Subject: Walking trainer for rehabilitation clinics

Hello,

We are a small workshop of machinists and sewers. We build rehabilitation equipment to order, each machine for a single clinic. Our clinics ask for a battery-powered leg exoskeleton that lets people with weak or paralysed legs practise standing up, walking and sitting down. We expect to build about 60 a year. We keep no moulds or casting patterns, and two people assemble each machine at a bench.

Wearers are 160 to 190 cm tall, weigh up to 100 kg and wear their own shoes. They balance on two forearm crutches, which we supply with the machine. It must be refitted to the next patient without tools. Steps are 300 to 400 mm long and take 1.2 to 1.5 s each. A charge must last five hours of walking. Without crutches the machine may weigh 25 kg.

A therapist walks behind and must be able to stop the machine at once without letting go of it. To catch a fall, the therapist may pull with 500 N on one hand. If the machine is stopped or loses power, the legs must not fold under the wearer, but staff must be able to free them by hand.

It is used indoors, in wards and corridors. At its widest setting it may be 720 mm wide, crutches aside. Nothing may hang outside that could snag. Surfaces are wiped between patients, and the harness must come off whole for washing. Our therapy software runs on an 8-inch tablet, 120 x 192 x 9 mm, which the therapist must be able to read while walking.

Regards

**Design reasoning**

**What standing up and stepping ask of the joints**

Standing up is the hardest case. About 88 kg of wearer and 22 kg of machine lie above the knees. With that weight 0.2 m behind the knees as the wearer leaves the chair, each knee needs 1,080 N x 0.2 m / 2 = 108 N m, before the crutches take their share. At the fastest step the knee bends about 50 degrees in 0.4 s, which is 125 degrees/s on average. I size for 150, but a smooth swing peaks near 190.

A 400 mm step puts the trailing foot 200 mm behind a hip that is about 1,050 mm up, or 11 degrees. Sitting needs 90 degrees at hip and knee, and more to tuck the feet back. I set the hip from 18 degrees back to 110 forward, and the knee from 0 to 105.

**Four driven joints, and a sprung ankle**

Driving the ankles too would give push-off. I estimate a drive at about 3 kg, so two more would take 6 kg of a 25 kg limit and hang it at the far end of the swinging leg. The ankle therefore gets a spring and stops. Foot, shoe and footplate weigh about 2.8 kg and act 0.1 m ahead of the ankle, which is 2.7 N m. The spring gives 6.4 N m with the foot level, so the toe stays up in swing.

**A drive that leaves its axis open**

The simplest drive stacks the motor on the gear. The gear reaches 45 mm from the output face, and motor and brake add 44 mm, so the stack is 89 mm deep before encoder and cover. It also blocks the joint axis, and the wires would have to loop round the outside. I put the motor 115 mm along the thigh and bring its power back by a toothed belt. The covered drive then ends 76 mm from the output face, and a hollow steel axle with a 12 mm bore passes the wires, plugs included.

The belt runs from 20 to 28 teeth and the flat strain wave gear gives 100 to 1, together 140 to 1. The 0.75 N m motor gives 0.75 x 140 x 0.7 = 73.5 N m continuously, so the gear set, at 47 N m rated and 110 N m peak, is the limit. At 3,500 rpm the joint turns at 150 degrees/s.

One crossed roller bearing, 50 x 80 x 13 mm, takes the leg's radial, axial and tilting loads in 13 mm of depth. Eight M6 screws on a 40 mm circle carry the output: 110 N m / (8 x 0.020 m) = 690 N each. At the end of travel an 8 mm hardened pin meets a lug 54 mm from the axis with 110 / 0.054 = 2.0 kN, after squeezing a rubber pad.

**Legs that hold without power**

Each motor has a spring-applied 1 N m brake, which holds 140 N m at the joint. Each handle has a stop button on top, because with a single one the therapist's other hand would have to let go to reach it. The two are wired in series. One contact of each cuts the drive supply and the other cuts the brakes' own supply, so either button sets all four brakes whatever the controllers do. The command button sits on the back's upper lid, beside the loudspeaker. Each brake has a latching hand release, reached by thumb through a window in the inner cover.

**Refitting to the next patient**

For 160 to 190 cm, I take the knee at 0.285 of body height plus 45 mm of shoe and footplate, which is 501 to 587 mm. The thigh, at 0.245, is 392 to 466 mm. The settings run from 500 to 600 mm and from 390 to 490 mm. The pelvis arms stand 320 to 440 mm apart inside.

Pins in holes are sure, but they must be lined up while a patient waits. Cam levers are quicker, and each clamps with 4 kN. At a friction of 0.15 on two faces one lever holds 1,200 N, while wearer and machine weigh 1,250 N. The shank therefore has two levers. The thigh has one, which also draws a toothed nut into a rack of 10 mm pitch.

The thigh bar is a 40 x 20 mm two-cell tube in 6061. The slotted front cell holds the nut, and the closed rear cell carries twist and wires. At a rack slot 110 N m gives about 110,000 / 2,200 = 50 MPa; the slot's notch and fatigue have still to be worked out.

**Holding the body**

Thigh and calf sit in rolled aluminium shells with foam liners, cloth wings and straps. The thigh strap pulls on ears 57 mm below the shell's screws: 350 N x 0.057 m = 20 N m. That shell is 4 mm thick; the calf shell, with screws above and below its middle, is 2.5 mm.

A knob sets the calf shell on its arm, from 2 mm outward to 3 mm inward. At the narrowest pelvis the shells would meet at about 7 mm inward each, and the wings over them at 3.4 mm. Set 14 mm inward, a shell would also press a liner's edge at full knee bend with both cuffs fully back; at 3 mm the liners pass about 2 mm apart. The short slot costs some fit; how much more calves need has to be worked out.

The corset, seat sling and shoulder straps form one sewn harness. Its back lies behind a cushion held by hook and loop tape. Twelve M4 screws release the whole.

**The back unit and the therapist's hands**

A bent sheet frame holds the battery, boards and tablet. A 50 x 30 mm pelvis beam crosses it, and a slide in each end carries a pelvis arm and a handle. With 500 N at the top of the grip, 171 mm above the arm, the handle's 18 mm spigot sees 85,500 N mm / 556 mm³ = 154 MPa, under a third of the 500 MPa or so at which 7075 yields.

**Making sixty a year without moulds**

- Housings, arms, shank bars and stirrups are milled from 7075. Inside corners get radii, mostly 4.5 to 6.5 mm, so that ordinary cutters reach them. Two mirrored housings serve all four joints.
- Hubs, axles, shafts and pins are turned.
- Outer covers, lids and the back frame are laser-cut 5052, bent where needed. The outer covers stay flat, so the rounded motor bay becomes a separate hood.
- Hoods and inner covers are printed in PA12, which gives bosses and curves without a mould.
- The thigh bar's section is the same turned over, so one extrusion serves both legs, about 31 m or 29 kg a year; the extruder's die and smallest order are to be asked for.
- Cloth, foam and webbing are cut flat, then sewn, glued or riveted; the back cushion's foam is routed to shape.
- Motors, gears, bearings, brakes, encoders, belts, levers, buckles, battery and crutches are bought.

**Wires that never come outside**

Supply and data leave the back through the beam and the hollow slides, follow channels in the pelvis arms, cross each hip through its axle and run on inside the thigh bar. There they lie in waves, which take up the 100 mm of length setting. A printed duct keeps them off the knee's belt.

**Assembly and service**

Each drive is built and run on the bench. The back unit comes first, then pelvis arms, hip drives, thigh bars, knee drives, shanks and feet, cuffs, and last the harness. A driver board comes out through a hatch on the inner side. A separate screw holds the thigh bar while the hip cover is off.

**Check against the brief**

- Mass, 25 kg: missed. I estimate 27.0 kg; the padded harness and foot bindings put it over.
- Height 160 to 190 cm: met for average proportions. At 160 cm only 1 to 2 mm of setting is left, so it is missed for shorter-legged wearers of that height.
- Wearer of 100 kg: to be tested with 1,000 N on the foot trays.
- Refit without tools: met for lengths, widths, cuffs and straps; missed for the ankle's toe-up stop, which needs a key.
- Steps, and standing up: missed for a smooth step at the fastest pace; the rest is to be tested. The 110 N m peak barely covers the 108 N m without help from the crutches, and 150 degrees/s is too slow for a smooth fastest step.
- Five hours: to be tested. 427 Wh x 0.85 / 70 W = 5.2 h, and the 70 W is an estimate. Aged to 80% of its capacity the battery gives 4.1 h, so it must grow unless walking draws under 58 W.
- Legs hold when stopped: to be tested. The gear's 110 N m is the limit, not the brake, and 108 N m leaves it almost no margin.
- Freeing by hand: to be tested. Each brake has its release, but a thumb must reach it beside the wearer's leg, and the joint must then be pushed back through 140 to 1. A release left latched would let the leg fold at the next stop.
- Stop without letting go: met, with a stop button on top of each handle. Its head ends 34 mm above the grip, in reach of a thumb at the grip's top.
- 500 N on one handle: the handle is calculated; the path through arm, slide and beam is to be tested.
- Width 720 mm: met, 652 mm over the hip screws at the widest setting.
- Nothing to snag: met for wires, which run inside; missed for the clamping levers, calf knobs and strap tails, which stand outside.
- Wiping and washing: met with a damp cloth for cuff liners and strap pads, which are faced with wipe-clean fabric; to be tested for the cuffs' cloth wings and the webbing, which are riveted or sewn on. The vented lids and the covers do not keep liquid out, and need shields before anyone wipes them wet. The harness comes off whole.
- Tablet: met for size and place; reading it while walking is to be tested. It sits in a tilted holder above the back and faces the therapist.
- Own shoes: the foot tray takes 120 mm at the ball and 107 mm at the instep, and 6 mm less between its rivet heads; the widest shoes are to be tested.
- No moulds: met, as no made piece is moulded or cast. Assembly by two people is to be tested.

One fit limit remains. At the narrowest pelvis the middle of each thigh cuff is 80 mm from the middle of the machine, and its cloth wing reaches 88 mm, or 89.5 mm over the strap sewn to it, so the wings press together. This comes from the wide range of settings, and it may not stay.

**What is to be done next**

The model that follows has none of these changes yet. All nine hold up its release.

1. Give the knees a larger gear set and a brake to match. The margin over 108 N m and a ratio for 190 degrees/s have to be worked out; mass and width grow.
2. Keep the thigh cuffs' wings apart at the narrowest pelvis. Trimming an edge won't do, as the wing's whole side stands 8 mm too far in, and the strap on it 9.5 mm. Whether the cuff gets narrower or shifts outward has to be worked out.
3. Guard levers and knobs against snagging, and hold strap tails in elastic keepers. The guards have to leave each lever its quarter turn and room for a finger.
4. Make the toe-up stop adjustable and lockable by hand; its strength under forefoot load is to be tested.
5. Ask the workshop: may the machine weigh 27.0 kg, plus what the knees and the battery gain?
6. Let thigh and shank go shorter; how far has to be worked out.
7. Add switches that keep the drives off while a brake release is latched.
8. Measure the draw in walking, and fit a larger battery unless it is under 58 W.
9. Shield the vented lids and the covers against liquid.

design.py (build123d, millimetres) builds the pieces and their assembly, and ends with product, the parts list, where each made piece names the folder of its shop programs. Its other words: bodies: what moves as one, the first standing still; joins: how the copies of a body hold; joints: a tree, each at 0 in the pose drawn; stops: copies that meet at the end of a range; couples: gears, screws, belts and cables; springs: their two ends; cables: drawn only; order: each copy with the way it comes from, and how far; show: about six seconds of the product at work; beside: lies by the product; carries: the load of its use; yearly: how many are made in a year; spec: the ratings, loads, sizes and flows of such a product; drives: what moves each axis; balances: it walks, flies, swims or balances. Part 1 of 5:

FILE: design.py
"""Lower-limb rehabilitation exoskeleton: four belt and strain wave drives, sprung ankles, clamped fit settings, back unit and harness."""
from contextlib import contextmanager
from math import asin, atan2, cos, degrees, hypot, pi, radians, sin, sqrt, tan

from build123d import *


# ---- Skeleton. The wearer faces -x; the left leg lies at -y.
THIGH, SHANK, ANKLE_H = 470, 480, 100
HIP_Z = THIGH + SHANK + ANKLE_H
HUB_Y = 215  # middle of the wearer to the output faces
LEG_Y, FOOT_Y = {"Thigh": 110, "Calf": 112}, 135  # middles of the cuffs and of the feet
LEAN = 8  # the back leans forward
POSE = {"left": (34.5, 46.5, 12), "right": (8, 0, 0)}  # hip and knee flexion, ankle dorsiflexion
HIP_RANGE, KNEE_RANGE, ANKLE_RANGE = (-18, 110), (0, 105), (-10, 15)
RATED_TORQUE, PEAK_TORQUE, JOINT_SPEED = 47, 110, 150  # the gear set's limits in N m; degrees a second
THIGH_RANGE, SHANK_RANGE = (390, 490), (400, 500)  # the knee stands 500 to 600 above the floor
PELVIS_TRAVEL, CUFF_TRAVEL = 30, 12  # each way

# ---- Screws
PITCH = {2.5: 0.45, 3: 0.5, 4: 0.7, 5: 0.8, 6: 1, 8: 1.25}
CLEAR = {2.5: 2.9, 3: 3.4, 4: 4.5, 5: 5.5, 6: 6.6}
HEX_KEY = {2.5: 2, 3: 2.5, 4: 3, 5: 4, 6: 5, 8: 4}
CAP_HEAD = {2.5: 4.5, 3: 5.5, 4: 7, 5: 8.5, 6: 10}
BUTTON_HEAD = {3: 5.7, 4: 7.6, 5: 9.5, 6: 10.5}
SUNK_HEAD = 2.24  # times the thread
SET_SCREW_EDGE, WASHER_T, LARGE_WASHER_T = 0.6, 1.6, 1
RIVET_PLAY, CLINCH_HOLE, STANDOFF_HOLE, INSERT_HOLE = 0.2, 5.4, 4.2, 5
LEAD, EDGE_BREAK = 0.5, 0.3  # lead-in chamfer, and that of cut edges which a hand meets

# ---- Skin of a drive. x runs from the joint to mid-thigh, y to the rear, z outward from the output face.
# Hand A is the left hip and the right knee; hand B is its mirror image.
DISC_R, MODULE_L = 73, 194
HOOD_X, HOOD_FRONT, HOOD_REAR, HOOD_R = 46, -6, 63, 26
FLOOR_Z, SPLIT_Z, COVER_Z, COVER_T, SHELL_T = 0.8, 50, 75, 1.2, 1.5
HOOD_SCREWS = [(13 + 43 * k, -12) for k in range(4)]
COVER_POSTS = [(-30, 15), (30, 15)]
KNEE_COVER_SCREW = (154, -12)
BAR_BOLTS = [(144, -55.5), (185, -55.5)]
BAR_KEEPER = [(164.5, -55.5)]  # holds the leg while the cover is off
TONGUE_END, TONGUE_EYE = 244, (222, -56)
AXIS_HOLE, AXIS_CAP = 10, {"hip": 15, "knee": 24}
TUB_SCREWS = [(61, 42), (185, 41), (46, -26.5)]

# ---- Joint: crossed roller bearing 50 x 80 x 13, flat strain wave set 25, input pulley on two 6802
ROLLER_D, ROLLER_OD, ROLLER_W, ROLLER_Z = 50, 80, 13, 12
ROLLER_TOP = ROLLER_Z + ROLLER_W
HUB_D, HUB_BORE, HUB_PILOT, OUTPUT_PCD = 58, 20, 26, 40
DOWEL_R, DOWEL_ANGLE, DOWEL_HOLE, DOWEL_SLIP, STOP_PIN_HOLE = 23.5, 202.5, 5.98, 6.02, 7.97
FLEX_Z, FLEX_BORE, FLEX_PCD, FLEX_BOSS_T = 28, 24, 32, 3
SPLINE_D, SPLINE_PD, SPLINE_PCD, SPLINE_Z, SPLINE_TOP, GEAR_RATIO = 85, 63.5, 78, 38, 45, 100
WAVE_BORE, WAVE_PCD, WAVE_Z = 28, 35, 38.7
AXLE_D, AXLE_BORE, AXLE_SHOULDER, AXLE_TOP = 15, 12, 17.4, 63  # the bore passes an XT30 plug, 10.2 x 5.2
INPUT_BEARING_OD, INPUT_BEARING_W, INPUT_SEAT, INPUT_BORE, INPUT_BEARINGS = 24, 5, 23.99, 22, (40, 55)
NECK_D, TEETH_Z, TEETH_TOP = 45, 53, 64
CAP_TOP, CAP_BOSS_TOP, CAP_SEAL_OD, POST_L = 48, 50.5, 52, 20
POST_THREAD, POST_UNDERCUT = 6, 0.75
O_RING_BORE, O_RING_CORD, SEAL_W = 67, 1.5, 4
RING_Z, RING_PCD, RING_BORE = 7, 87, 68
RING_GAP, ROLLER_NIP = 0.15, 0.02  # the screws clamp both rings of the bearing; the hub is faced to the measured ring
STOP_R, STOP_PIN_D, STOP_PIN_Z, STOP_PIN_L = 54, 8, -16, 28
STOP_PAD, STOP_PAD_R, STOP_GIVE = (5, 6, 5), 1.6, 0.9  # the pin squeezes the pad by a sixth, and then lies in the lug's hollow
RING_PIN_ANGLE, RING_PIN_HOLE, RING_PIN_DEPTH = 180, 2.98, 5  # lets the stop ring fit one way only
GUARD_R, GUARD_T = 60, 1
STOP_ARC = {"hip": (170, 67), "knee": (125, 55.5)}  # middle and half of the stop pin's swing
READER_SCREWS = [(-36.5, -6), (-36.5, 6)]

# ---- Belt stage, HTD 5M
BELT_PITCH, BELT_TEETH, BELT_W, BELT_Z = 5, 70, 9, 54
BELT_BACK, BELT_LAND, GROOVE_W, GROOVE_DEPTH = 1.17, 0.57, 3.1, 2.16
INPUT_TEETH, MOTOR_TEETH, CENTRES, MOTOR_ANGLE, TENSION = 28, 20, 114.82, 7.5, 2

# ---- Motor: frameless 70 x 10 on two 6900 in a can of its own
STATOR_D, STATOR_BORE, STACK_Z, STACK_L, WINDING_L, ROTOR_BORE = 70, 51, 26, 10, 5, 40
CAN_D, CAN_Z, CAN_CEILING, LUG_PCD, MOTOR_PCD = 74, 17, 42.5, 77, 54
SHIELD_Z, SHIELD_TOP, WINDING_R, LEAD_R, LEAD_Y = 14.5, 22.3, 30, 30.7, 4
MOTOR_BEARING_OD, BEARING_W, MOTOR_BEARINGS, JOURNAL_D, STUB_D = 22, 6, (20, 41), 10, 8
ROTOR_SEAT, ROTOR_WEB = 12, (29, 37)
SHAFT_Z, SHAFT_TOP, PULLEY_Z, PULLEY_W, KEYS = 8, 67, 52.5, 12, (13.5, 58.5)
KEY_W, KEY_L, KEYWAY_W, KEYWAY_DEPTH = 2, 8, 1.98, 1.2
MAGNET_D, MAGNET_SINK = 5, 1.5
BRAKE_D, BRAKE_L, BRAKE_PCD, BRAKE_Z = 52, 14.5, 45, 18.3
RELEASE_ANGLE, RELEASE_SWING, RELEASE_R, RELEASE_Z = 60, 20, 41, (8, 10)  # the brake's hand release
ENCODER_POSTS = [(0, -23.5), (0, 23.5)]

# ---- Drive housing and thigh slide
BARREL_D, BARREL_BORE, HOUSING_Z, RIB_Z, DECK_Z, DECK_TOP = 94, 71, 13, 30, 48, 52
HOUSING_FRONT, HOUSING_END = -71, 191.5
BAR_FRONT, BAR_W, BAR_H, BAR_WALL, BAR_PLAY = -65, 40, 20, 3, 0.2
BAR_REAR, BAR_MID_Z = BAR_FRONT + BAR_W, DECK_TOP + BAR_H / 2
BAR_START, BAR_END = 130, THIGH - 85
SCALE_START, SCALE_STEP, SCALE_TICKS, SCALE_Y, TICK_W, TICK_DEPTH = 251, 10, 14, (-49, -31), 2, 0.4
CHANNEL_X, THIGH_LEVER_X, CLAMP_NUT_T = 86.5, 180, 6
INDEX_L, INDEX_W, INDEX_H, INDEX_PLAY, CAM_STROKE = 12.5, 4, 0.9, 0.15, 1.2
BAR_WEB, BAR_R, NUT_ROOM = 2, 0.4, 0.5
NUT_CELL = [BAR_FRONT - BAR_PLAY + BAR_WALL + deep for deep in (0, CLAMP_NUT_T + CAM_STROKE + NUT_ROOM)]
LOOM_CELL = [NUT_CELL[1] + BAR_WEB, BAR_REAR - BAR_PLAY - BAR_WALL]
GIB_SCREWS, GIB_W, GIB_T, GIB_LIP, GIB_EDGE = (91, 104, 112, 166, 174, 187), 12, 3, 4, 3
CUFF_X, CUFF_FEET, CUFF_STUD = 183, (-64, -24), -103
CLIP_Z, CLIP_H = 40, 6.5
LOOM_HOLE, LOOM_HOLE_D, LOOM_TURN = (112, -47), 16, (183, -44)
DUCT_X, DUCT_WALL, DUCT_SCREW, NUT_L, NUT_W = (2.5, 115), 1.5, (-1, -46.5), 30, 13.4
DRIVER_AT, DRIVER_Z, DRIVER_L, DRIVER_W, BOARD_T = (112, -50), 19, 120, 38, 1.6
DRIVER_HOLES = [(x, y) for x in (-45, 45) for y in (-15, 15)]
HATCH, HATCH_T, HATCH_GAP, HATCH_POST_L = (51.5, 172.5, -69.3, -24), 2, 0.5, 15
DRIVER_PLUGS = {"phases": -32, "hall": -15, "brake": -3, "motor encoder": 12, "joint encoder": 28}  # along its rear edge
DRIVER_BUS_Y, DRIVER_LINK_Y, PLUG_H = -3.5, 10, 3  # at both its ends
DRIVER_SOCKET_Y = -15.5  # the small sockets open toward the hatch

# ---- Shank. x runs down from the knee, z outward from the output face.
SLEEVE_W, SLEEVE_H, SLEEVE_WALL, SLEEVE_FACE, SLEEVE_X = 60, 20, 2, -2, (84, 353)
TONGUE_X, TONGUE_W, TONGUE_R = 320, 44, 8  # the sleeve ends in two tongues, which take the ankle block between them at the shortest setting
SLEEVE_IN = (SLEEVE_FACE - SLEEVE_H + SLEEVE_WALL, SLEEVE_FACE - SLEEVE_WALL)
TUBE_PLAY, TUBE_RELIEF = 0.3, 1.5  # what goes into a tube is milled to the measured bore of its lot, and clears the bore's round corners
SHANK_BAR_W, SHANK_BAR_T = SLEEVE_W - 2 * SLEEVE_WALL - TUBE_PLAY, SLEEVE_H - 2 * SLEEVE_WALL - TUBE_PLAY
KNEE_ARM_END, KNEE_SCREW_SEAT = 140, -11
SHANK_SCREWS = [(96 + 17 * k, y) for k in range(3) for y in (-20, 20)]
SHANK_LEVERS, SHANK_BAR_TOP = (320, 342), SHANK - 228
FLUTE_X, FLUTE_W, FLUTE_DEPTH, FLUTE_FOOT = 15, 15, 6.8, 57
SIGHT_HOLES = (218, 258)  # show how far the bar is in
THRUST_D, THRUST_L, CAM_R, CAM_PIN_D, CAM_WASHER_T, CAM_SWING = 12, 5, 8, 8, 2.5, 90  # cam levers and the sleeves under them
CAM_PIN_Z = CAM_WASHER_T + CAM_R + CAM_STROKE

# ---- Ankle and foot. x runs to the rear from the ankle axis.
ANKLE_Y = HUB_Y + SLEEVE_IN[0] + SHANK_BAR_T / 2
BLOCK_W, BLOCK_LOW, BLOCK_TOP, CHEEK_T, CHEEK_TOP, CHEEK_KNEE, CHEEK_NOSE = 84, 17, 74, 4, 44, 14, (12, -18)
FORK_T, EAR_X, EAR_TOP, EAR_WINDOW = SHANK_BAR_T + 2 * CHEEK_T, TONGUE_W / 2 + 2.5, 71, (55, 62)
STOP_LOCK_Z, STOP_LOCK_L = 27, 9  # its nylon tip bears on the stop screw
STOP_SCREW_L, STOP_THREAD = 30, 24
ANKLE_PIN_D, ANKLE_PIN_THREAD, BUSH_OD, ANKLE_LEVER = 12, 11, 14, 33
STIRRUP_T, STIRRUP_W, STIRRUP_FOOT, HEEL_LAND = 13.4, 38, (-80, 40), (9, 21)
ANVIL_Z, ANVIL_D, ANVIL_T, ANVIL_SHANK, BALL_R, BALL_FLAT = 6, 10, 3, 6, 2.75, 1.6  # toe-up stop
ANVIL_TILT = ANKLE_RANGE[1] / 2  # the stop screw's ball swivels this far each way over its settings
# The spring is shot peened, and has 13.3 N/mm: 6.4 N m with the foot level, 3.3 at 12 degrees toe up and 8.9 at the heel stop
SPRING_D, SPRING_WIRE, SPRING_COILS, SPRING_FREE, SPRING_POCKET, SPRING_SEAT = 12, 2.2, 19, 76, 43, -1.5
TOE_X, HEEL_X, FOOT_W, BALL_W, TREAD_T, FOOTPLATE_T, TRAY_T = -225, 75, 110, 123, 2, 8, 1.5
SOLE_Z = TREAD_T + FOOTPLATE_T - ANKLE_H
SOLE_SCREWS, SOLE_THREAD = (-72, -54, -26, 8, 32), 14
TRAY_SCREWS = [(x, side * y) for x, y in ((-150, 43), (-72, 20), (12, 20)) for side in (-1, 1)]
SOLE_WINDOWS = [[(-217, -18), (-205, -39), (-184, -53), (-158, -53), (-158, 53), (-184, 53), (-205, 39), (-217, 18)],
                [(-142, -52), (-80, -46), (-80, -10), (-142, 14)], [(-64, -46), (4, -46), (4, 2), (-64, 2)], [(-56, 11), (2, 11), (2, 46), (-56, 46)],
                [(20, -47), (54, -47), (68, -32), (68, 30), (54, 42), (20, 36)]]
FOOT_STRAPS = {"Toe": (-152, 8, 62), "Instep": (-89, 8, 80), "Ankle": (-5, 22, 104)}  # lug, forward lean, height
FOOT_ARCH, FOOT_PAD_W, FOOT_PAD_END = (26, 51), {"Toe": 58, "Instep": 56, "Ankle": 48}, {"Toe": 13, "Instep": 13, "Ankle": 20}
LUG_W, LUG_HOLE_Z, FOOT_RIVETS = 24, 19, {"Toe": [(0, -8), (0, 8)], "Instep": [(0, 0)], "Ankle": [(0, 0)]}
HEEL_RIVETS, HEEL_RIVET_D, HEEL_T, HEEL_PAD_T = [(27, 30), (27, 47)], 4, 2, 8
HEEL = [(HEEL_X, FOOT_W / 2, 35), (0, FOOT_W / 2, 0)]
HEEL_CUP = [(34, 98, 45), (101, 58, 10), (101, 12, 8)]
HEEL_PAD = [(34, 108, 40), (72, 84, 14), (72, 8, 8)]

# ---- Soft goods. A run is a list of corners (x, y, radius) that goes anticlockwise round the wearer, so that outward is to its right.
# A pattern is a list of corners (way along the run, height, radius). Of what is symmetric, one half is listed.
WEB_T, WING_T, PAD_T, STRAP_W, NARROW_W = 1.5, 2, 8, 38, 25
CLOTH_T, PADDING_T, PIPING_WALL, PIPING_FLANGE = 1, 10, 2.5, 9
PANEL_D = PADDING_T + 2 * CLOTH_T  # of a padded panel, and of the piping round it
LAYERS = {"cloth": (-CLOTH_T, CLOTH_T, 3), "padding": (CLOTH_T - PANEL_D, PADDING_T, 5), "lining": (-PANEL_D, CLOTH_T, 3)}  # inner face, thickness, short of the piping's middle
BUCKLE = {STRAP_W: (72, 44, 11), NARROW_W: (62, 31, 11)}  # length, width, height
LOCK_BAR, PINCH_BAR, LADDER_SLOTS, TAIL_GAP = (5, 6.5), (4, 4.5), (2, 3), 0.1  # of each ladder lock
STRAP_RIVET_D, RIVET_PAIR, STRAP_PLATE = 5, (-9, 9), (14, 34, 1)

# ---- Cuffs. x runs to the rear from the leg's axis. The ring is the outside of the shell, and the inside of the two cloth wings that fan out from its rivets.
RINGS = {"Thigh": [(76, 41, 60), (31, 86, 30), (-42, 86, 70), (-84, 45, 20)], "Calf": [(90, 53, 54), (24, 77, 20), (-32, 70, 40), (-60, 40, 18)]}  # widths
SHELLS = {"Thigh": [(48, 73, 36), (89, 16, 16), (89, -11, 10), (68, -11, 12), (46, 10, 40)],
          "Calf": [(36, 68, 50), (76, 53, 50), (108, 53, 12), (108, -53, 12), (60, -57, 80)]}
WINGS = {"Thigh": [(64, 15, 12), (96, 17, 80), (208, 50, 14)], "Calf": [(150, 9, 6), (114, 26, 30), (83, 26, 11), (83, 50, 11), (116, 50, 50), (188, 72, 10)]}
WING_RIVETS = {"Thigh": (38, (0,)), "Calf": (52, (-38, 38))}  # from the ring's first corner, and heights
CUFF_PADS = {"Thigh": [(60, 58, 60), (138, 40, 24), (138, -40, 24), (60, -58, 60)], "Calf": [(44, 82, 40), (96, 66, 22), (96, -66, 22), (36, -102, 34)]}
CUFF_STRAPS = {"Thigh": (STRAP_W, 46, (0,)), "Calf": (NARROW_W, 26, (-42, 42))}  # width, lap on the wing, heights
THIGH_CUFF_X, CALF_X = 126, 158  # from the knee
CUFF_T = {"Thigh": 4, "Calf": 2.5}  # the thigh strap pulls on ears far below the shell's two screws
LINER_T, LINER_EDGE, CUFF_TAIL = 8, 6, 40
CUFF_ARM_W, CUFF_ARM_T, CUFF_ARM_R, GUIDE_T, GUIDE_FLOOR, GUIDE_W = 25, 8, 48, 11, 8, 36
GROOVE_HALF = CUFF_ARM_W / 2 + 0.15
CUFF_BOLTS = {"Thigh": [(y, CUFF_X - THIGH_CUFF_X) for y in (-10, 10)], "Calf": [(0, z) for z in (-20, 20)]}
SADDLE, SADDLE_FLOOR, KNOB_STUD, CALF_SHIFT = (24, 54, 15), 9, 20, (-2, 3)  # the knob sets the calf shell along its arm, toward the other leg, and stops before the wings meet
CALF_GUIDE_HALF, GUIDE_NOSE = 38, 12

# ---- Pelvis and back. x runs to the rear and z up from the middle of the hip axis.
ARM_SLOPE, ARM_L, ARM_W, ARM_T, ARM_FACE, ARM_COVER_T, ARM_BOLT_R, ARM_BOLT_Z = 33, 268, 39, 25, -1.5, 1.2, 170, -10
ARM_POCKET_Z, ARM_FLOOR_Z, HIP_SCREW_SEAT = -15, -17, -16
ARM_WAY_Y, ARM_WAY_W, ARM_WAY_ANGLE = 11.5, 7, 22.5
BEAM_X, BEAM_Z, BEAM_W, BEAM_H, BEAM_WALL, BEAM_HALF = 202, 131, 50, 30, 3, 155
SLIDE_W, SLIDE_H = BEAM_W - 2 * BEAM_WALL - TUBE_PLAY, BEAM_H - 2 * BEAM_WALL - TUBE_PLAY
SLIDE_L, SLIDE_KEY, SLIDE_BORE, SLIDE_CHAMFER = 130, 2, 16, 2
SLIDE_END = HUB_Y - ARM_T + SLIDE_KEY
SLIDE_SCREWS = [(x, y) for x in (-15, 15) for y in (-6.5, 6.5)]
PELVIS_LEVERS, BEAM_BOLTS = [(-14, 123), (14, 140)], (-16, 16)
BEAM_WAYS, BEAM_WAY_D = [(0, -19), (0, 19)], 20
HANDLE_X, HANDLE_Z, HANDLE_TOP, HANDLE_D, HANDLE_WALL, GRIP_D, GRIP_BORE = 247, 162, 346, 28, 1.5, 34, 27.2
HANDLE_MID = (ARM_FACE - ARM_T) / 2
SPIGOT_D, SPIGOT_L, SOCKET_L, COLLAR_T, HANDLE_SCREW_Z = 18, 24, 40, 4, 148
PLUG_BORE, PLUG_FLOOR = 19, 9
HANDLE_CAP_L, HANDLE_CAP_T, BUTTON_HOLE = 13, 2.5, 16.2
HANDLE_WAY = (128, -7.5)  # cross hole for the button's lead
CASE_X, CASE_HALF, CASE_LOW, CASE_TOP, CASE_T, PLATE_TOP = 165, 110, -68, 352, 2, 385
CASE_REAR, KINK_Z, KINK_ANGLE = 279, 88, 10
LID_T, LID_R, LID_FLANGE, LID_SCREW_X = 1, 12, 36, -27
UPPER_LID_SCREWS, LOWER_LID_SCREWS = (46, 235), (-32, -128)  # from the kink
PANEL_T, PANEL_FLANGE, PANEL_SCREW_Z = {"top": 3, "bottom": 1.5}, 26, 17
PANEL_SCREWS = {"top": (186, 222), "bottom": (182, 204)}
BRACKET_T, BRACKET_SCREWS = 3, [(181, 72), (230, 92), (181, 158), (230, 158)]
BRACKET_OUTLINE = [(170, 49), (238, 77), (240, 168), (170, 168)]
BATTERY, BATTERY_Z, CLAMP_PAD_T, CLAMP_GAP, CRADLE_T = (62, 160, 125), 12, 5, 3.5, 20
CLAMP_SCREWS, CLAMP_Z, CLAMP_T = [(199, 14), (180, -10)], (-22, 26), 1.5
POWER_Z, POWER_L, POWER_W, STANDOFF_L = 228, 180, 100, 8
FUSE_PEG, FUSE_PEG_D = (-53.6, -24), 2.4  # of the main fuse's holder
POWER_HOLES = [(x, y) for x in (-84, 0, 84) for y in (-44, 44)]
POWER_PLUGS = {"battery": (-74, -24), "thermistor": (-80, 2), "left bus": (-22, -40), "right bus": (22, -40), "left link": (-44, -42), "right link": (44, -42),
               "left handle": (-62, -42), "right handle": (62, -42), "charge": (78, 24), "computer": (-16, 42), "tablet": (16, 42), "button": (-66, 42),
               "gauge": (66, 42), "resistor": (66, -10)}
COMPUTER_Z, COMPUTER_HOLES = 314, [(x, y) for x in (-29, 29) for y in (-24.5, 24.5)]
CHARGE_AT = (212, 290)  # on the right side
DUMP_AT, DUMP_HOLES, DUMP_L = (200, 285), [(-10.7, 19.85), (10.7, -19.85)], 70  # the braking resistor, inside the left side plate, which cools it
POWER_BUTTON_AT, COMMAND_BUTTON_AT, GAUGE_AT, SPEAKER_AT = (-55, 225), (55, 160), (35, 225), (0, 160)  # on the upper lid
GAUGE = (44, 14)
TABLET, TABLET_AT, TABLET_TILT = (120, 192, 9), (259, 412), 42
HOLDER, BEZEL_T = (128, 216, 12), 2
BEZEL_SCREWS = [(x, y) for x in (-52, 52) for y in (-102, 102)]
PEDESTAL_X, PEDESTAL = 244, (36, 60)
TABLET_LEAD_HOLE = SLIDE_BORE
USB_W, USB_OUT, USB_IN, USB_Z, TABLET_KEYS = 12, 8, 12, -11.5, (25, 80)  # the plug turns its lead back under the tablet
PEDESTAL_SCREWS = [(x, y) for x in (-11, 11) for y in (-23, 23)]

# ---- Harness
BACK_PAD_Z, BACK_PAD_W, BACK_PAD_R, BACK_PIPING_D = (-44, 394), 250, 66, 5
BACK_PAD_SIDE, BACK_PAD_CROWN = 10, ((24, 55), (90, 35))  # its edge rises straight, and then in two arcs (radius, degrees)
TAPE, TAPE_Y = (220, 50, 3.5), 54  # hook and loop holds the back pad, which is exchanged to set the depth
CORSET_HALF, CORSET_T, CORSET_Z, CORSET_LAP, YOKE_T = 158, 2, (54, 294), 50, 4
CORSET_PLATES = [(y, z) for y in (-95, 95) for z in (108, 262)]
CORSET_WING = [(135, 152, 0), (60, CORSET_HALF, 200), (-36, CORSET_HALF, 80), (-110, 138, 0)]
WING_PATTERN = [(14, 52, 16), (158, 58, 18), (158, 212, 22), (230, 266, 14), (14, 296, 16)]
YOKE_PATTERN = [(21, 102, 6), (150, 215, 30), (208, 261, 7), (21, 288, 9)]
BELLY_X, BELLY_HALF, BELLY_R, BELT_CORNER, BELT_Z_AT, BELT_BUCKLE = -135, 115, 36, -22, (128, 190), 50
BELLY_PATTERN = [(130, 276, 120), (208, 258, 30), (208, 84, 30), (130, 70, 120)]
SHOULDER_Y, SHOULDER_SCREW_Z, SHOULDER_PAD_W, SHOULDER_PAD_T, SHOULDER_R, SHOULDER_BUCKLE = 78, 371, 60, 12, 75, 66
SHOULDER = [(CASE_X + CASE_T, 358, 0), (CASE_X + CASE_T, 404, 16), (100, 433, 20), *[(x, z, SHOULDER_R) for x, z in ((-45, 536), (-120, 524), (-170, 440), (BELLY_X, 300))], (BELLY_X, 215, 0)]
SEAT_AT, SEAT_TILT, SEAT_HALF = (137, -136), 36, CORSET_HALF - PANEL_D - WEB_T
SEAT_RUN = [(0, 62, 170), (-24, SEAT_HALF, 42), (-130, SEAT_HALF, 0)]
SEAT_PATTERN = [(80, 64, 200), (164, 68, 34), (240, -8, 22), (178, -66, 34), (80, -62, 200)]
HANGER, HANGER_BUCKLE, SEAT_STRAP_L = [(12, 100), (66, -92)], 166, 68
LOOP_TAIL, BELT_TAIL = 58, 70  # of a loop that is sewn shut, and of an end that is pulled

# ---- Crutches: tip on the floor, splay, and lean to the rear
CRUTCH_L, CRUTCH_COLLAR, CRUTCH_CRANK = 1000, 640, 17
CRUTCHES = {"left": ((-653, -780), -22.5, 20), "right": ((-628, 720), 13, 21)}


# ======== Features that many pieces share
UP = (Align.CENTER, Align.CENTER, Align.MIN)
AXIS = [(0, 0)]
CUT = Mode.SUBTRACT


def polar(r, angle):
    return r * cos(radians(angle)), r * sin(radians(angle))


def circle_of(d, count, start=0):
    return [polar(d / 2, start + 360 * k / count) for k in range(count)]


def toward(a, b, distance):
    """The point that lies distance from a on the way to b."""
    share = distance / hypot(b[0] - a[0], b[1] - a[1])
    return a[0] + (b[0] - a[0]) * share, a[1] + (b[1] - a[1]) * share


def along(run, distance):
    """On the first straight of a run in the XY plane: x along it, z to its right."""
    way = (Vector(run[1][:2]) - Vector(run[0][:2])).normalized()
    return Plane(toward(*run[:2], distance), x_dir=way, z_dir=way.cross(Vector(0, 0, 1))).location


def level(z):
    return Plane.XY.offset(z)


def rect(x0, x1, y0, y1, r=0, mode=Mode.ADD):
    with Locations(((x0 + x1) / 2, (y0 + y1) / 2)):
        if r:
            RectangleRounded(abs(x1 - x0), abs(y1 - y0), r, mode=mode)
        else:
            Rectangle(abs(x1 - x0), abs(y1 - y0), mode=mode)


def outline(points, mode=Mode.ADD):
    clockwise = sum(a[0] * b[1] - b[0] * a[1] for a, b in zip(points, points[1:] + points[:1])) < 0
    Polygon(*(points[::-1] if clockwise else points), align=None, mode=mode)


def slot(a, b, width, mode=Mode.ADD):
    with Locations(((a[0] + b[0]) / 2, (a[1] + b[1]) / 2)):
        SlotCenterToCenter(hypot(b[0] - a[0], b[1] - a[1]), width, rotation=degrees(atan2(b[1] - a[1], b[0] - a[0])), mode=mode)


def stud_slot(a, b, mode=Mode.ADD):
    """A slot whose ends stop an M6 stud at a and at b."""
    short = (CLEAR[6] - 6) / 2
    slot(toward(a, b, short), toward(b, a, short), CLEAR[6], mode)


def block(x0, x1, y0, y1, z0, z1, mode=Mode.ADD):
    with Locations(((x0 + x1) / 2, (y0 + y1) / 2, (z0 + z1) / 2)):
        Box(abs(x1 - x0), abs(y1 - y0), abs(z1 - z0), mode=mode)


def bosses(points, d, z0, z1, mode=Mode.ADD):
    with Locations(*[(x, y, min(z0, z1)) for x, y in points]):
        Cylinder(d / 2, abs(z1 - z0), align=UP, mode=mode)


def holes(points, d, z0, z1):
    bosses(points, d, z0, z1, CUT)


def tapped(points, size, z, depth):
    """Blind threads from the face at z, upward if depth is positive; the core hole goes three pitches further."""
    holes(points, size, z, z + depth)
    holes(points, round(size - PITCH[size] + 0.01, 1), z, z + depth * (1 + 3 * PITCH[size] / abs(depth)))


def mouths(points, d, z, depth):
    """Chamfers of 45 degrees at the mouths of holes."""
    with Locations(*[Location((x, y, z), (0 if depth > 0 else 180, 0, 0)) for x, y in points]):
        Cone(d / 2 + abs(depth), d / 2, abs(depth), align=UP, mode=CUT)


def seat(d, z, floor, points=AXIS):
    """A bore with a lead-in, from the face at z."""
    holes(points, d, z, floor)
    mouths(points, d, z, LEAD if floor > z else -LEAD)


def countersunk(points, size, z, far):
    holes(points, CLEAR[size], z, far)
    mouths(points, CLEAR[size], z, (SUNK_HEAD * size - CLEAR[size]) / (2 if far > z else -2))


def corners(sketch, inside):
    """The sharp inside or outside corners of a sketch."""
    found = []
    for face in sketch.faces():
        ends = [(e @ t, (e % t) * (1 - 2 * t)) for e in face.edges() for t in (0, 1)]
        for vertex in face.vertices():
            between = sum((way for at, way in ends if (at - Vector(vertex)).length < 0.001), Vector())
            if between.length > 0.1 and face.is_inside(Vector(vertex) + between.normalized() * 0.05) != inside:
                found.append(vertex)
    return found


def half_section(points):
    """The sketch of a turned piece, from (radius, z) corners."""
    with BuildSketch(Plane.XZ) as section:
        outline(points)
    return section.sketch


def bent_section(path, t, radius, plane=Plane.XY):
    """The sketch of a bent strip: one face follows path, the thickness lies to its left (to its right if negative), radius is inside the bends."""
    radii = radius if isinstance(radius, list) else [radius] * len(path)
    near = [Vector(p) for p in path]
    ways = [(b - a).normalized() for a, b in zip(near, near[1:])]
    lefts = [Vector(-w.Y, w.X) for w in ways]
    far = [p + (a + b) * (t / (1 + a.dot(b))) for p, a, b in zip(near, lefts[:1] + lefts, lefts + lefts[-1:])]
    with BuildSketch(plane) as section:
        outline([(p.X, p.Y) for p in near + far[::-1]])
        for k in range(1, len(near) - 1):
            inner, outer = (far[k], near[k]) if ways[k - 1].cross(ways[k]).Z * t > 0 else (near[k], far[k])
            fillet(section.vertices().sort_by_distance(inner)[0], radii[k - 1])
            fillet(section.vertices().sort_by_distance(outer)[0], radii[k - 1] + abs(t))
    return section.sketch


def brushed(sheet, t, covered=BUTTON_HOLE):
    """A sheet piece as it leaves the brushing machine, with both sides of its cut edges broken. Holes up to the size covered lie under heads, and are drawn square"""
    with BuildPart() as piece:
        add(sheet)
        normals, small = {}, set()
        for face in piece.faces():
            small.update(edge for wire in face.inner_wires() if wire.length < pi * covered + 1 for edge in wire.edges())
            for edge in face.edges():
                normals.setdefault(edge, []).append(face.normal_at(edge @ 0.5))
        chamfer([edge for edge, pair in normals.items() if pair[0].dot(pair[-1]) < 0.9 and abs(edge.length - t) > 0.01 and edge not in small], EDGE_BREAK)
    return piece.part


def mirrored(piece, plane=Plane.XZ):
    with BuildPart() as other:
        add(piece)
        mirror(about=plane, mode=Mode.REPLACE)
    return other.part


# ======== Cloth, foam, webbing and rolled shells
def other_half(run):
    return [(x, -y, r) for x, y, r in run[::-1]]


def round_rear(half):
    return other_half(half) + half


def round_front(half):
    return half + other_half(half)


def outside(run, by):
    """The run that lies so far outside the given one."""
    points = [Vector(x, y) for x, y, _ in run]
    rights = [(b - a).normalized().cross(Vector(0, 0, 1)) for a, b in zip(points, points[1:])]
    return [(*tuple(p + (a + b) * (by / (1 + a.dot(b))))[:2], r + by if a.cross(b).Z > 0 else r - by)
            for p, a, b, (_, _, r) in zip(points, rights[:1] + rights, rights + rights[-1:], run)]


def strip(run, t):
    """The sketch of a strip that lies on the outside of a run."""
    return bent_section([corner[:2] for corner in run], -t, [min(near[2], far[2]) for near, far in zip(run, outside(run, t))][1:])


def course(run):
    return FilletPolyline(*[corner[:2] for corner in run], radius=[corner[2] for corner in run[1:-1]], mode=Mode.PRIVATE)


def pattern(points, grow=0):
    with BuildSketch() as flat:
        outline([corner[:2] for corner in points])
        for x, y, r in points:
            fillet(flat.vertices().sort_by_distance((x, y))[0], r)
        if grow:
            offset(amount=grow)
    return flat.face().outer_wire()


def about_middle(run, half):
    """The whole of a symmetric pattern, on the middle of its run."""
    middle = course(run).length / 2
    return [(middle + s, z, r) for s, z, r in half] + [(middle - s, z, r) for s, z, r in half[::-1]]


def draped(run, curve, out, steps):
    """Points of a pattern's curve, as it lies so far outside a run."""
    line, up = course(run), Vector(0, 0, 1)
    flat = [curve @ (k / steps) for k in range(steps + 1)]
    return [line @ (p.X / line.length) + (line % (p.X / line.length)).cross(up) * out + up * p.Y for p in flat]


def cut_and_laid(run, points, out, t, grow=0):
    """A sheet cut to a pattern, with square edges, and laid so far outside a run."""
    flat, section = pattern(points, grow), strip(outside(run, out), t)
    knife = Shell.make_loft([Wire([Edge.make_spline(draped(run, edge, depth, 16), parameters=list(range(17))) for edge in flat.order_edges()])
                             for depth in (out - 1, out + t + 1)], ruled=True)
    with BuildPart() as sheet:
        extrude(section, max(abs(z) for _, z, _ in points) + 20, both=True)
    return sheet.solid().split(knife, Keep.ALL).sort_by(lambda solid: solid.bounding_box().size.Z)[0]


def buckle_place(run):
    return along(run[-2:], hypot(run[-1][0] - run[-2][0], run[-1][1] - run[-2][1]))


def make_webbing(run, width, tail, bends=0):
    """Its run ends under the middle of a buckle. It goes three quarters round the lock bar, down the near slot and out again under the pinch bar,
    where the loaded part jams it. The tail lies on the loaded part for so many bends, and so far beyond."""
    end, place, top = BUCKLE[width][0] / 2, buckle_place(run), LOCK_BAR[1] + 2 * WEB_T
    near = PINCH_BAR[0] + LADDER_SLOTS[0] - WEB_T - end
    far, back = near + LOCK_BAR[0] + 2 * WEB_T, outside(run, 2 * WEB_T + TAIL_GAP)[::-1]
    ladder = [(far, 0, 2 * WEB_T), (far, top, 2 * WEB_T), (near, top, 2 * WEB_T), (near, 2 * WEB_T + TAIL_GAP, WEB_T)]
    loop = [(*tuple((place * Pos(x, 0, z)).position)[:2], r) for x, z, r in ladder]
    tip = toward(*back[bends:bends + 2], tail if bends else tail + end)
    section = strip(run[:-1] + loop + back[1:bends + 1] + [(*tip, 0)], WEB_T)
    with BuildPart() as webbing:
        extrude(section, width / 2, both=True)
    return webbing.part


# ======== Covers of the drives
def joint_skin(inset):
    """The round joint and the flat front of a drive."""
    with BuildPart() as skin:
        with BuildSketch(level(FLOOR_Z + inset)):
            Circle(DISC_R - inset)
            rect(0, MODULE_L - inset, inset - DISC_R, 0)
        extrude(amount=COVER_Z - FLOOR_Z)
        rim = skin.edges().group_by(Axis.Z)[0].filter_by(lambda e: e.geom_type == GeomType.CIRCLE or e.center().Y < HOUSING_FRONT)
        fillet(rim, 4 - inset)
    return skin.part


def motor_skin(inset):
    """The motor bay with its rounded rear edges."""
    with BuildPart() as skin:
        with BuildSketch(Plane.YZ.offset(HOOD_X + inset)) as section:
            rect(BAR_REAR, HOOD_REAR - inset, FLOOR_Z + inset, COVER_Z + COVER_T - inset)
            fillet(section.vertices().group_by(Axis.X)[-1].sort_by(Axis.Y)[-1], HOOD_R - inset)
            fillet(section.vertices().group_by(Axis.X)[-1].sort_by(Axis.Y)[0], 12 - inset)
        extrude(amount=MODULE_L - HOOD_X - 2 * inset)
    return skin.part


def hatch_outline(inset):
    with BuildSketch() as hatch:
        rect(*[edge + inset * (-1) ** k for k, edge in enumerate(HATCH)], 1)
        Circle(GUARD_R + 0.3 + inset, mode=CUT)
    return hatch.sketch


def make_inner_cover(joint, hand=1):
    outside, room = [joint_skin(0), motor_skin(0)], [joint_skin(SHELL_T), motor_skin(SHELL_T)]
    middle, half = STOP_ARC[joint]
    top = COVER_Z + COVER_T
    with BuildPart() as cover:
        add(outside)
        add(room, mode=CUT)
        block(0, MODULE_L, -DISC_R, DISC_R, COVER_Z, top, CUT)
        block(HOOD_X - 0.2, MODULE_L, HOOD_FRONT - 0.2, DISC_R, SPLIT_Z - 0.2, top, CUT)  # the hood sits here
        block(HOUSING_END, MODULE_L, BAR_FRONT - 0.6, BAR_REAR + 0.6, DECK_TOP - 0.6, top, CUT)  # way out for the thigh bar
        holes(AXIS, HUB_D + 2, 0, RING_Z)
        with BuildSketch():  # the stop pin swings here, behind the joint guard
            SlotArc(Edge.make_circle(STOP_R, start_angle=middle - half - 4, end_angle=middle + half + 4), STOP_PIN_D + 2)
        extrude(amount=RING_Z, mode=CUT)
        extrude(hatch_outline(0), FLOOR_Z + SHELL_T + 0.5, mode=CUT)  # the driver board comes out here
        with BuildSketch():  # a thumb reaches the brake's release here
            with Locations(Rot(0, 0, MOTOR_ANGLE) * Pos(CENTRES, 0, 0)):
                slot(*[polar(RELEASE_R + 1, RELEASE_ANGLE + way * (RELEASE_SWING / 2 + 8)) for way in (-1, 1)], 11)
        extrude(amount=RELEASE_Z[1], mode=CUT)
        bosses(TUB_SCREWS, 10, FLOOR_Z, HOUSING_Z)
        countersunk(TUB_SCREWS, 3, FLOOR_Z, HOUSING_Z)
        if joint == "knee":
            block(CHANNEL_X - 0.5, MODULE_L, -DISC_R, BAR_FRONT, DECK_TOP + BAR_H - 0.4, top, CUT)  # under the front gib
            holes([(CUFF_X, y) for y in CUFF_FEET], 11, 0, RING_Z)
            with Locations(Plane.XZ):
                holes([(THIGH_LEVER_X, BAR_MID_Z)], THRUST_D + 1, -HOUSING_FRONT, DISC_R)
    return cover.part if hand > 0 else mirrored(cover.part)


def make_motor_hood(hand=1):
    outside, room = motor_skin(0), motor_skin(SHELL_T)
    top = COVER_Z + COVER_T
    with BuildPart() as hood:
        add(outside)
        add(room, mode=CUT)
        block(HOOD_X, MODULE_L, HOOD_FRONT, HOOD_REAR, SPLIT_Z, top, Mode.INTERSECT)
        block(HOOD_X, HOOD_X + SHELL_T, HOOD_FRONT, 57, SPLIT_Z, top)  # closes the round joint
        block(HOOD_X, HOOD_X + SHELL_T, HOOD_FRONT, BARREL_D / 2 + 1, SPLIT_Z, COVER_Z - 5, CUT)  # belt and housing pass here
        with BuildSketch(level(COVER_Z)):  # flange under the outer cover
            slot(HOOD_SCREWS[0], HOOD_SCREWS[-1], 9)
            rect(HOOD_X, HOOD_SCREWS[-1][0], HOOD_SCREWS[0][1], HOOD_FRONT)
        extrude(amount=-2.5)
        block(HOOD_X, HOOD_SCREWS[-1][0], HOOD_FRONT, HOOD_FRONT + 4, COVER_Z - 2.5, top)
        bosses(HOOD_SCREWS, 9, COVER_Z - 7, COVER_Z)
        holes(HOOD_SCREWS, INSERT_HOLE, COVER_Z - 7, COVER_Z)
        for x in (HOOD_X + 6, MODULE_L - 22):  # tongues behind the inner cover's rim
            block(x, x + 16, HOOD_REAR - 2 * SHELL_T - 0.3, HOOD_REAR - SHELL_T - 0.3, SPLIT_Z - 4, SPLIT_Z + 3)
            block(x, x + 16, HOOD_REAR - 2 * SHELL_T - 0.3, HOOD_REAR - 1, SPLIT_Z, SPLIT_Z + 3)
    return hood.part if hand > 0 else mirrored(hood.part)


def make_outer_cover(joint):
    with BuildPart() as cover:
        with BuildSketch(level(-COVER_T / 2)) as plate:
            Circle(DISC_R)
            rect(0, MODULE_L, -DISC_R, 0)
            rect(HOOD_X - 0.3, MODULE_L, HOOD_FRONT - 0.3, DISC_R, mode=CUT)
            if joint == "hip":  # its tongue lies over the thigh bar
                rect(0, TONGUE_END, -DISC_R, BAR_REAR)
                with Locations(TONGUE_EYE):
                    SlotOverall(26, 14, mode=CUT)
            else:  # room for that tongue, and the window on the scale
                rect(THIGH_RANGE[0] - TONGUE_END - 1, MODULE_L, -DISC_R, BAR_REAR + 1, mode=CUT)
                rect(THIGH - BAR_END, MODULE_L, SCALE_Y[0] - 4, BAR_REAR - GIB_LIP, mode=CUT)
            fillet(corners(plate, inside=False), 2)
        extrude(amount=COVER_T)
        holes(AXIS, AXIS_HOLE, -COVER_T, COVER_T)
        holes(COVER_POSTS, CLEAR[3], -COVER_T, COVER_T)
        holes(HOOD_SCREWS, CLEAR[4], -COVER_T, COVER_T)
        if joint == "hip":
            holes(BAR_BOLTS, CLEAR[6], -COVER_T, COVER_T)
        else:
            holes([KNEE_COVER_SCREW], CLEAR[5], -COVER_T, COVER_T)
    return cover.part


def make_joint_guard():
    """Turns with the arm, and keeps the stop pin's slot shut at every angle"""
    with BuildPart() as guard:
        bosses(AXIS, 2 * GUARD_R, 0, GUARD_T)
        holes(AXIS, HUB_D + 0.4, 0, GUARD_T)
        holes([(STOP_R, 0)], STOP_PIN_D + 0.5, 0, GUARD_T)
    return guard.part


def axis_cap_section(joint):
    r, stem = AXIS_CAP[joint] / 2, AXIS_HOLE / 2 - 0.1
    return [(0, -COVER_T), (stem - LEAD, -COVER_T), (stem, LEAD - COVER_T), (stem, 0), (r, 0), (r, 1), (r - 2.5, 2.5), (0, 2.5)]


def make_axis_cap(joint):
    with BuildPart() as cap:
        revolve(half_section(axis_cap_section(joint)), Axis.Z)
    return cap.part


# ======== Thigh slide
def thigh_bar_section():
    """As extruded. The stud's slot opens only the nut's cell; the loom's cell stays a closed tube, and carries the twist"""
    with BuildSketch() as section:
        rect(BAR_FRONT - BAR_PLAY, BAR_REAR - BAR_PLAY, DECK_TOP, DECK_TOP + BAR_H, BAR_R)
        for cell in (NUT_CELL, LOOM_CELL):
            rect(*cell, DECK_TOP + BAR_WALL, DECK_TOP + BAR_H - BAR_WALL, BAR_R, CUT)
    return section.sketch


def make_thigh_bar(hand=1):
    """Two-cell tube, bolted to the hip drive and sliding in the knee drive; the knee's loom runs through it from end to end."""
    face, section = DECK_TOP + BAR_H - BAR_PLAY, thigh_bar_section()
    with BuildPart() as bar:
        with BuildSketch(Plane.YZ.offset(BAR_START)):  # the front and the outer face are skimmed to give the play
            add(section)
            rect(BAR_FRONT, BAR_REAR, 0, face, mode=Mode.INTERSECT)
        extrude(amount=BAR_END - BAR_START)
        holes(BAR_BOLTS + BAR_KEEPER, CLEAR[6], DECK_TOP, face)
        holes(BAR_BOLTS + BAR_KEEPER, THRUST_D + 0.3, DECK_TOP + BAR_WALL, face)
        with BuildSketch(Plane.XZ.offset(-BAR_FRONT)):
            stud_slot(*[(length - THIGH_LEVER_X, BAR_MID_Z) for length in THIGH_RANGE])
            with Locations((sum(THIGH_RANGE) / 2 - THIGH_LEVER_X, BAR_MID_Z)):  # index rack
                with GridLocations(SCALE_STEP, 1, (THIGH_RANGE[1] - THIGH_RANGE[0]) // SCALE_STEP + 3, 1):
                    SlotOverall(INDEX_L, INDEX_W, rotation=90)
        extrude(amount=-BAR_WALL, mode=CUT)
        with BuildSketch(level(face)):  # length scale
            for k in range(SCALE_TICKS):
                slot(*[(SCALE_START + k * SCALE_STEP, y) for y in SCALE_Y], TICK_W)
        extrude(amount=-TICK_DEPTH, mode=CUT)
    return bar.part if hand > 0 else mirrored(bar.part)


def make_gib():
    """Keeps the thigh bar in its channel; y = 0 is the channel's side."""
    middle = (CHANNEL_X + HOUSING_END) / 2
    with BuildPart() as gib:
        with BuildSketch():
            rect(CHANNEL_X - middle, HOUSING_END - middle, -GIB_LIP, GIB_W - GIB_LIP, 1.5)
        extrude(amount=GIB_T)
        countersunk([(x - middle, GIB_EDGE) for x in GIB_SCREWS], 3, GIB_T, 0)
    return gib.part


def make_clamp_nut():
    """Too long to turn in its tube"""
    with BuildPart() as nut:
        with BuildSketch():
            RectangleRounded(NUT_L, NUT_W, 2)
        extrude(amount=CLAMP_NUT_T)
        holes(AXIS, 6, 0, CLAMP_NUT_T)
    return nut.part


def make_index_nut():
    """Draws the thigh bar against the knee housing; the lever closes only when its two teeth stand in the rack"""
    plain = make_clamp_nut()
    with BuildPart() as nut:
        add(plain)
        with BuildSketch():
            with GridLocations(2 * SCALE_STEP, 1, 2, 1):
                SlotOverall(INDEX_L - 0.5, INDEX_W - INDEX_PLAY, rotation=90)
        extrude(amount=-INDEX_H)
    return nut.part


DUCT_FLOOR = DECK_TOP + BAR_WALL + TUBE_PLAY + DUCT_WALL


def make_loom_guide(hand=1):
    """Reaches from the knee housing into the thigh bar's rear cell. Its duct keeps the loom off the belt and all slack inside the bar"""
    front, rear = LOOM_CELL[0] + TUBE_PLAY, LOOM_CELL[1] - TUBE_PLAY
    low, high = DECK_TOP + BAR_WALL + TUBE_PLAY, DECK_TOP + BAR_H - BAR_WALL - TUBE_PLAY
    with BuildPart() as guide:
        block(*DUCT_X, front, rear, low, high)
        block(DUCT_SCREW[0] - 5, DUCT_X[0] + 2, front, DUCT_SCREW[1] + 5, DECK_TOP, DUCT_FLOOR)
        block(*DUCT_X, front + DUCT_WALL, rear - DUCT_WALL, DUCT_FLOOR, high - DUCT_WALL, CUT)
        chamfer(guide.edges().group_by(Axis.Z)[0].sort_by(Axis.X)[0], LEAD)
        holes([DUCT_SCREW], CLEAR[3], DECK_TOP, DUCT_FLOOR)
    return guide.part if hand > 0 else mirrored(guide.part)


# ======== Shank
OUTPUT_SCREWS = circle_of(OUTPUT_PCD, 8)
TONGUE_CUTS = [[(x + TONGUE_R, side * (TONGUE_W / 2 + TONGUE_R)) for x in (SLEEVE_X[1] + 2, TONGUE_X)] for side in (-1, 1)]


def output_holes(seat_z, back_z):
    """Eight M6 screws and a dowel hold an arm on the output hub."""
    holes(OUTPUT_SCREWS, 6.4, back_z, 0)
    holes(OUTPUT_SCREWS, 10.5, back_z, seat_z)
    seat(DOWEL_SLIP, 0, -9, [polar(DOWEL_R, DOWEL_ANGLE)])


def relieve_edges(a, b, faces):
    """Rebates the four long edges of a bar from a to b on its middle line."""
    side = (Vector(b) - Vector(a)).normalized().cross(Vector(0, 0, 1)) * (SHANK_BAR_W / 2 + 7 - TUBE_RELIEF)
    with BuildSketch(level(faces[0]), level(faces[1] - TUBE_RELIEF)) as rebates:
        for way in (-1, 1):
            slot(*[(x + way * side.X, y + way * side.Y) for x, y in (a, b)], 14)
    extrude(rebates.sketch, TUBE_RELIEF, mode=CUT)

def make_knee_arm():
    face = SLEEVE_IN[1]
    back = face - SHANK_BAR_T
    with BuildPart() as arm:
        with BuildSketch(level(back)) as plate:
            Circle(HUB_D / 2 + 1)
            rect(0, KNEE_ARM_END, -SHANK_BAR_W / 2, SHANK_BAR_W / 2)
            fillet(corners(plate, inside=True), 10)
            fillet(corners(plate, inside=False), 4)
        extrude(amount=SHANK_BAR_T)
        relieve_edges((SLEEVE_X[0] - 2, 0), (KNEE_ARM_END, 0), (back, face))
        with BuildSketch(level(face)) as land:  # seat of the joint guard
            Circle(HUB_D / 2 + 1)
            slot((0, 0), (STOP_R, 0), 16)
            fillet(corners(land, inside=True), 6.5)
        extrude(amount=ARM_FACE - face)
        bosses(AXIS, HUB_D, face, 0)
        with BuildSketch(level(back)):  # lightening window and pocket
            rect(STOP_R + 12, KNEE_ARM_END - 6, -14, 14, 6.5)
        extrude(amount=SHANK_BAR_T, mode=CUT)
        with BuildSketch(level(back)):
            rect(HUB_D / 2 + 1, STOP_R - 9, -20, 20, 6.5)
        extrude(amount=SHANK_BAR_T - 3, mode=CUT)
        seat(HUB_PILOT, 0, back + 3)
        output_holes(KNEE_SCREW_SEAT, back)
        seat(STOP_PIN_HOLE, ARM_FACE, back, [(STOP_R, 0)])
        holes(SHANK_SCREWS, 5, back, face)
    return arm.part


def make_shank_sleeve():
    back = SLEEVE_FACE - SLEEVE_H
    studs = [(x, 0) for x in SHANK_LEVERS]
    with BuildPart() as sleeve:
        with BuildSketch(Plane.YZ.offset(SLEEVE_X[0])):
            rect(-SLEEVE_W / 2, SLEEVE_W / 2, back, SLEEVE_FACE, SLEEVE_WALL)
            rect(SLEEVE_WALL - SLEEVE_W / 2, SLEEVE_W / 2 - SLEEVE_WALL, *SLEEVE_IN, mode=CUT)
        extrude(amount=SLEEVE_X[1] - SLEEVE_X[0])
        with BuildSketch(level(back)):
            for a, b in TONGUE_CUTS:
                slot(a, b, 2 * TONGUE_R)
        extrude(amount=SLEEVE_H, mode=CUT)
        holes(SHANK_SCREWS, CLEAR[5], SLEEVE_IN[1], SLEEVE_FACE)
        holes(studs, THRUST_D + 0.5, SLEEVE_IN[1], SLEEVE_FACE)
        holes(studs + [(x, 0) for x in SIGHT_HOLES], CLEAR[6], back, SLEEVE_FACE)
    return sleeve.part


def make_shank_bar():
    """Slides in the sleeve and ends in the ankle block and its fork; x runs to the rear and y up from the ankle axis."""
    half, wide, stop = SHANK_BAR_T / 2, BLOCK_W / 2, -ANKLE_LEVER
    side = [CHEEK_NOSE, (wide, CHEEK_KNEE), (wide, EAR_TOP), (EAR_X, EAR_TOP), (EAR_X, CHEEK_TOP)]
    with BuildPart() as bar:
        with BuildSketch() as fork:
            outline(side + [(-x, y) for x, y in side[::-1]])
            fillet([v for v in corners(fork, inside=False) if v.Y < CHEEK_TOP], 18)
            fillet(corners(fork, inside=True), 6.5)
            fillet(corners(fork, inside=False), 3)
        extrude(amount=FORK_T / 2, both=True)
        block(-wide, wide, CHEEK_NOSE[1], BLOCK_LOW, -half, half, CUT)
        with BuildSketch() as plate:
            rect(-SHANK_BAR_W / 2, SHANK_BAR_W / 2, CHEEK_TOP, SHANK_BAR_TOP)
            rect(-wide, wide, CHEEK_TOP, BLOCK_TOP)
            fillet(corners(plate, inside=True), 4.5)
            fillet([v for v in corners(plate, inside=False) if v.Y > CHEEK_TOP + 1], 3)
            stud_slot((0, SHANK_RANGE[0] - SHANK_LEVERS[1]), (0, SHANK_RANGE[1] - SHANK_LEVERS[0]), CUT)
        extrude(amount=half, both=True)
        with BuildSketch(level(half - FLUTE_DEPTH), level(-half)):  # flutes beside the slot
            for x in (-FLUTE_X, FLUTE_X):
                slot((x, FLUTE_FOOT), (x, SHANK_BAR_TOP - 14), FLUTE_W)
        extrude(amount=FLUTE_DEPTH, mode=CUT)
        relieve_edges((0, SHANK_RANGE[0] - TONGUE_X - 1), (0, SHANK_BAR_TOP), (-half, half))
        with BuildSketch():  # window in the front ear, on the way of the stop screw's key
            slot(*[(stop, y) for y in EAR_WINDOW], 9)
        extrude(amount=FORK_T, both=True, mode=CUT)
        holes(AXIS, ANKLE_PIN_D, -FORK_T, FORK_T)
        holes([(stop, STOP_LOCK_Z)], 5, -FORK_T, FORK_T)  # takes the lock screw from either side
        with Locations(Plane.XZ):
            holes([(ANKLE_LEVER, 0)], SPRING_D + 1, -BLOCK_LOW, -BLOCK_LOW - SPRING_POCKET)
            holes([(stop, 0)], 8, -BLOCK_LOW, -BLOCK_LOW - STOP_THREAD)  # dorsiflexion stop screw
            holes([(stop, 0)], 6.8, -BLOCK_LOW, -BLOCK_TOP - 2)  # its key goes in from above
    return bar.part


ANKLE_PIN_L = FORK_T + 0.3  # its screw seats on the pin, and cannot pinch the fork
ANKLE_PIN_SECTION = [(0, -2), (7, -2), (7.5, -1.5), (7.5, 0), (ANKLE_PIN_D / 2 - 0.02, 0), (ANKLE_PIN_D / 2 - 0.02, ANKLE_PIN_L - LEAD),
                     (ANKLE_PIN_D / 2 - LEAD, ANKLE_PIN_L), (0, ANKLE_PIN_L)]


def make_ankle_pin():
    with BuildPart() as pin:
        revolve(half_section(ANKLE_PIN_SECTION), Axis.Z)
        tapped(AXIS, 5, ANKLE_PIN_L, -ANKLE_PIN_THREAD)
    return pin.part


# ======== Foot
ANVIL = Rot(0, 0, ANVIL_TILT) * Pos(-ANKLE_LEVER, ANVIL_Z - ANVIL_T) * Rot(-90, 0, 0)


def make_stirrup():
    """Carries the footplate on the ankle pin. Its front horn bears the stop's anvil and its rear one the spring; at the heel stop its land lies flat under the ankle block."""
    waist, half, (toe, heel) = STIRRUP_W / 2, STIRRUP_T / 2, STIRRUP_FOOT
    land = [tuple((Rot(0, 0, ANKLE_RANGE[0]) * Pos(x, BLOCK_LOW)).position)[:2] for x in HEEL_LAND[::-1]]
    shoulder = [tuple((ANVIL * Pos(x, 0)).position)[:2] for x in (10, -8)]
    with BuildPart() as stirrup:
        with BuildSketch() as plate:
            outline([(toe, SOLE_Z), (heel, SOLE_Z), (heel, SOLE_Z + 20), (waist, SOLE_Z + 26), (waist, -24), (41, -14), (41, SPRING_SEAT), (22, SPRING_SEAT), *land,
                     (-10, 13), *shoulder, (-41, -16), (-waist, -28), (-waist, SOLE_Z + 36), (toe, SOLE_Z + 19)])
            fillet([v for v in corners(plate, inside=True) if v.Y < -20], 12)
            fillet(corners(plate, inside=True), 3.3)
            fillet([v for v in corners(plate, inside=False) if v.Y > SOLE_Z], 1.5)
        extrude(amount=half, both=True)
        seat(BUSH_OD, half, -half)
        mouths(AXIS, BUSH_OD, -half, LEAD)
        with Locations(Plane.XZ):
            tapped([(x, 0) for x in SOLE_SCREWS], 6, -SOLE_Z, -SOLE_THREAD)
            tapped([(ANKLE_LEVER, 0)], 3, -SPRING_SEAT, 9)  # a screw head centres the spring
        with Locations(ANVIL):
            holes(AXIS, DOWEL_HOLE, -ANVIL_SHANK - 1, 0)
    return stirrup.part


def sole_sketch(ear):
    """The sole's outline, widest at the ball of the foot; the ear reaches out under the stirrup."""
    inner = [(TOE_X, BALL_W / 2), (-130, BALL_W / 2), (-100, FOOT_W / 2), (HEEL_X, FOOT_W / 2)]
    edge = ANKLE_Y - FOOT_Y + 10
    outer = inner[:2] + [(STIRRUP_FOOT[0] - 3, edge), (STIRRUP_FOOT[1] + 2, edge), (HEEL_X, 36)] if ear else inner
    with BuildSketch() as sole:
        outline(outer + [(x, -y) for x, y in inner[::-1]])
        fillet(sole.vertices().group_by(Axis.X)[0], 55)
        fillet(sole.vertices().group_by(Axis.X)[-1], 30)
        fillet(corners(sole, inside=False) + corners(sole, inside=True), 8)
    return sole.sketch


def make_footplate(hand=1):
    sole = sole_sketch(ear=True)
    with BuildPart() as plate:
        extrude(sole, -FOOTPLATE_T)
        with BuildSketch() as windows:
            for window in SOLE_WINDOWS:
                outline(window)
            fillet(windows.vertices(), 10)
        extrude(amount=-FOOTPLATE_T, mode=CUT)
        countersunk([(x, ANKLE_Y - FOOT_Y) for x in SOLE_SCREWS], 6, -FOOTPLATE_T, 0)
        holes(TRAY_SCREWS, 4, -FOOTPLATE_T, 0)
    return plate.part if hand > 0 else mirrored(plate.part)


def make_tread():
    sole = sole_sketch(ear=True)
    with BuildPart() as tread:
        extrude(sole, TREAD_T / 2, both=True)
        holes([(x, ANKLE_Y - FOOT_Y) for x in SOLE_SCREWS], 14, -TREAD_T, TREAD_T)  # way to the stirrup's screws
    return tread.part


def lug_half(kind):
    return (BALL_W if kind == "Toe" else FOOT_W) / 2


def lug_place(kind):
    """x runs down along the strap."""
    x, lean, _ = FOOT_STRAPS[kind]
    return Pos(x, 0, LUG_HOLE_Z) * Rot(0, 90 - lean, 0)


def make_foot_tray():
    """Lies under the shoe, screwed to the footplate; its lugs take the straps and the heel band."""
    sole = sole_sketch(ear=False)
    lugs = [(x, LUG_HOLE_Z, lug_half(kind), FOOT_RIVETS[kind][-1][1]) for kind, (x, _, _) in FOOT_STRAPS.items()] + [(*HEEL_RIVETS[-1], FOOT_W / 2, 0)]
    with BuildPart() as tray:
        extrude(sole, TRAY_T)
        block(TOE_X, HEEL_X, 5 - FOOT_W / 2, FOOT_W / 2 - 5, 0, TRAY_T, Mode.INTERSECT)
        for x, z, half, spread in lugs:
            extrude(bent_section([(-half, z + 9), (-half, 0), (half, 0), (half, z + 9)], TRAY_T, TRAY_T, Plane.YZ.offset(x)), LUG_W / 2 + spread, both=True)
        fillet(tray.edges().filter_by(Axis.Y).filter_by(lambda e: e.center().Z > LUG_HOLE_Z), 6)
        holes(TRAY_SCREWS, CLEAR[4], 0, TRAY_T)
        with Locations(Plane.XZ):
            holes(HEEL_RIVETS, HEEL_RIVET_D + RIVET_PLAY, -BALL_W, BALL_W)
        for kind, rivets in FOOT_RIVETS.items():
            with Locations(lug_place(kind) * Plane.XZ.location):
                holes(rivets, STRAP_RIVET_D + RIVET_PLAY, -BALL_W, BALL_W)
    return tray.part
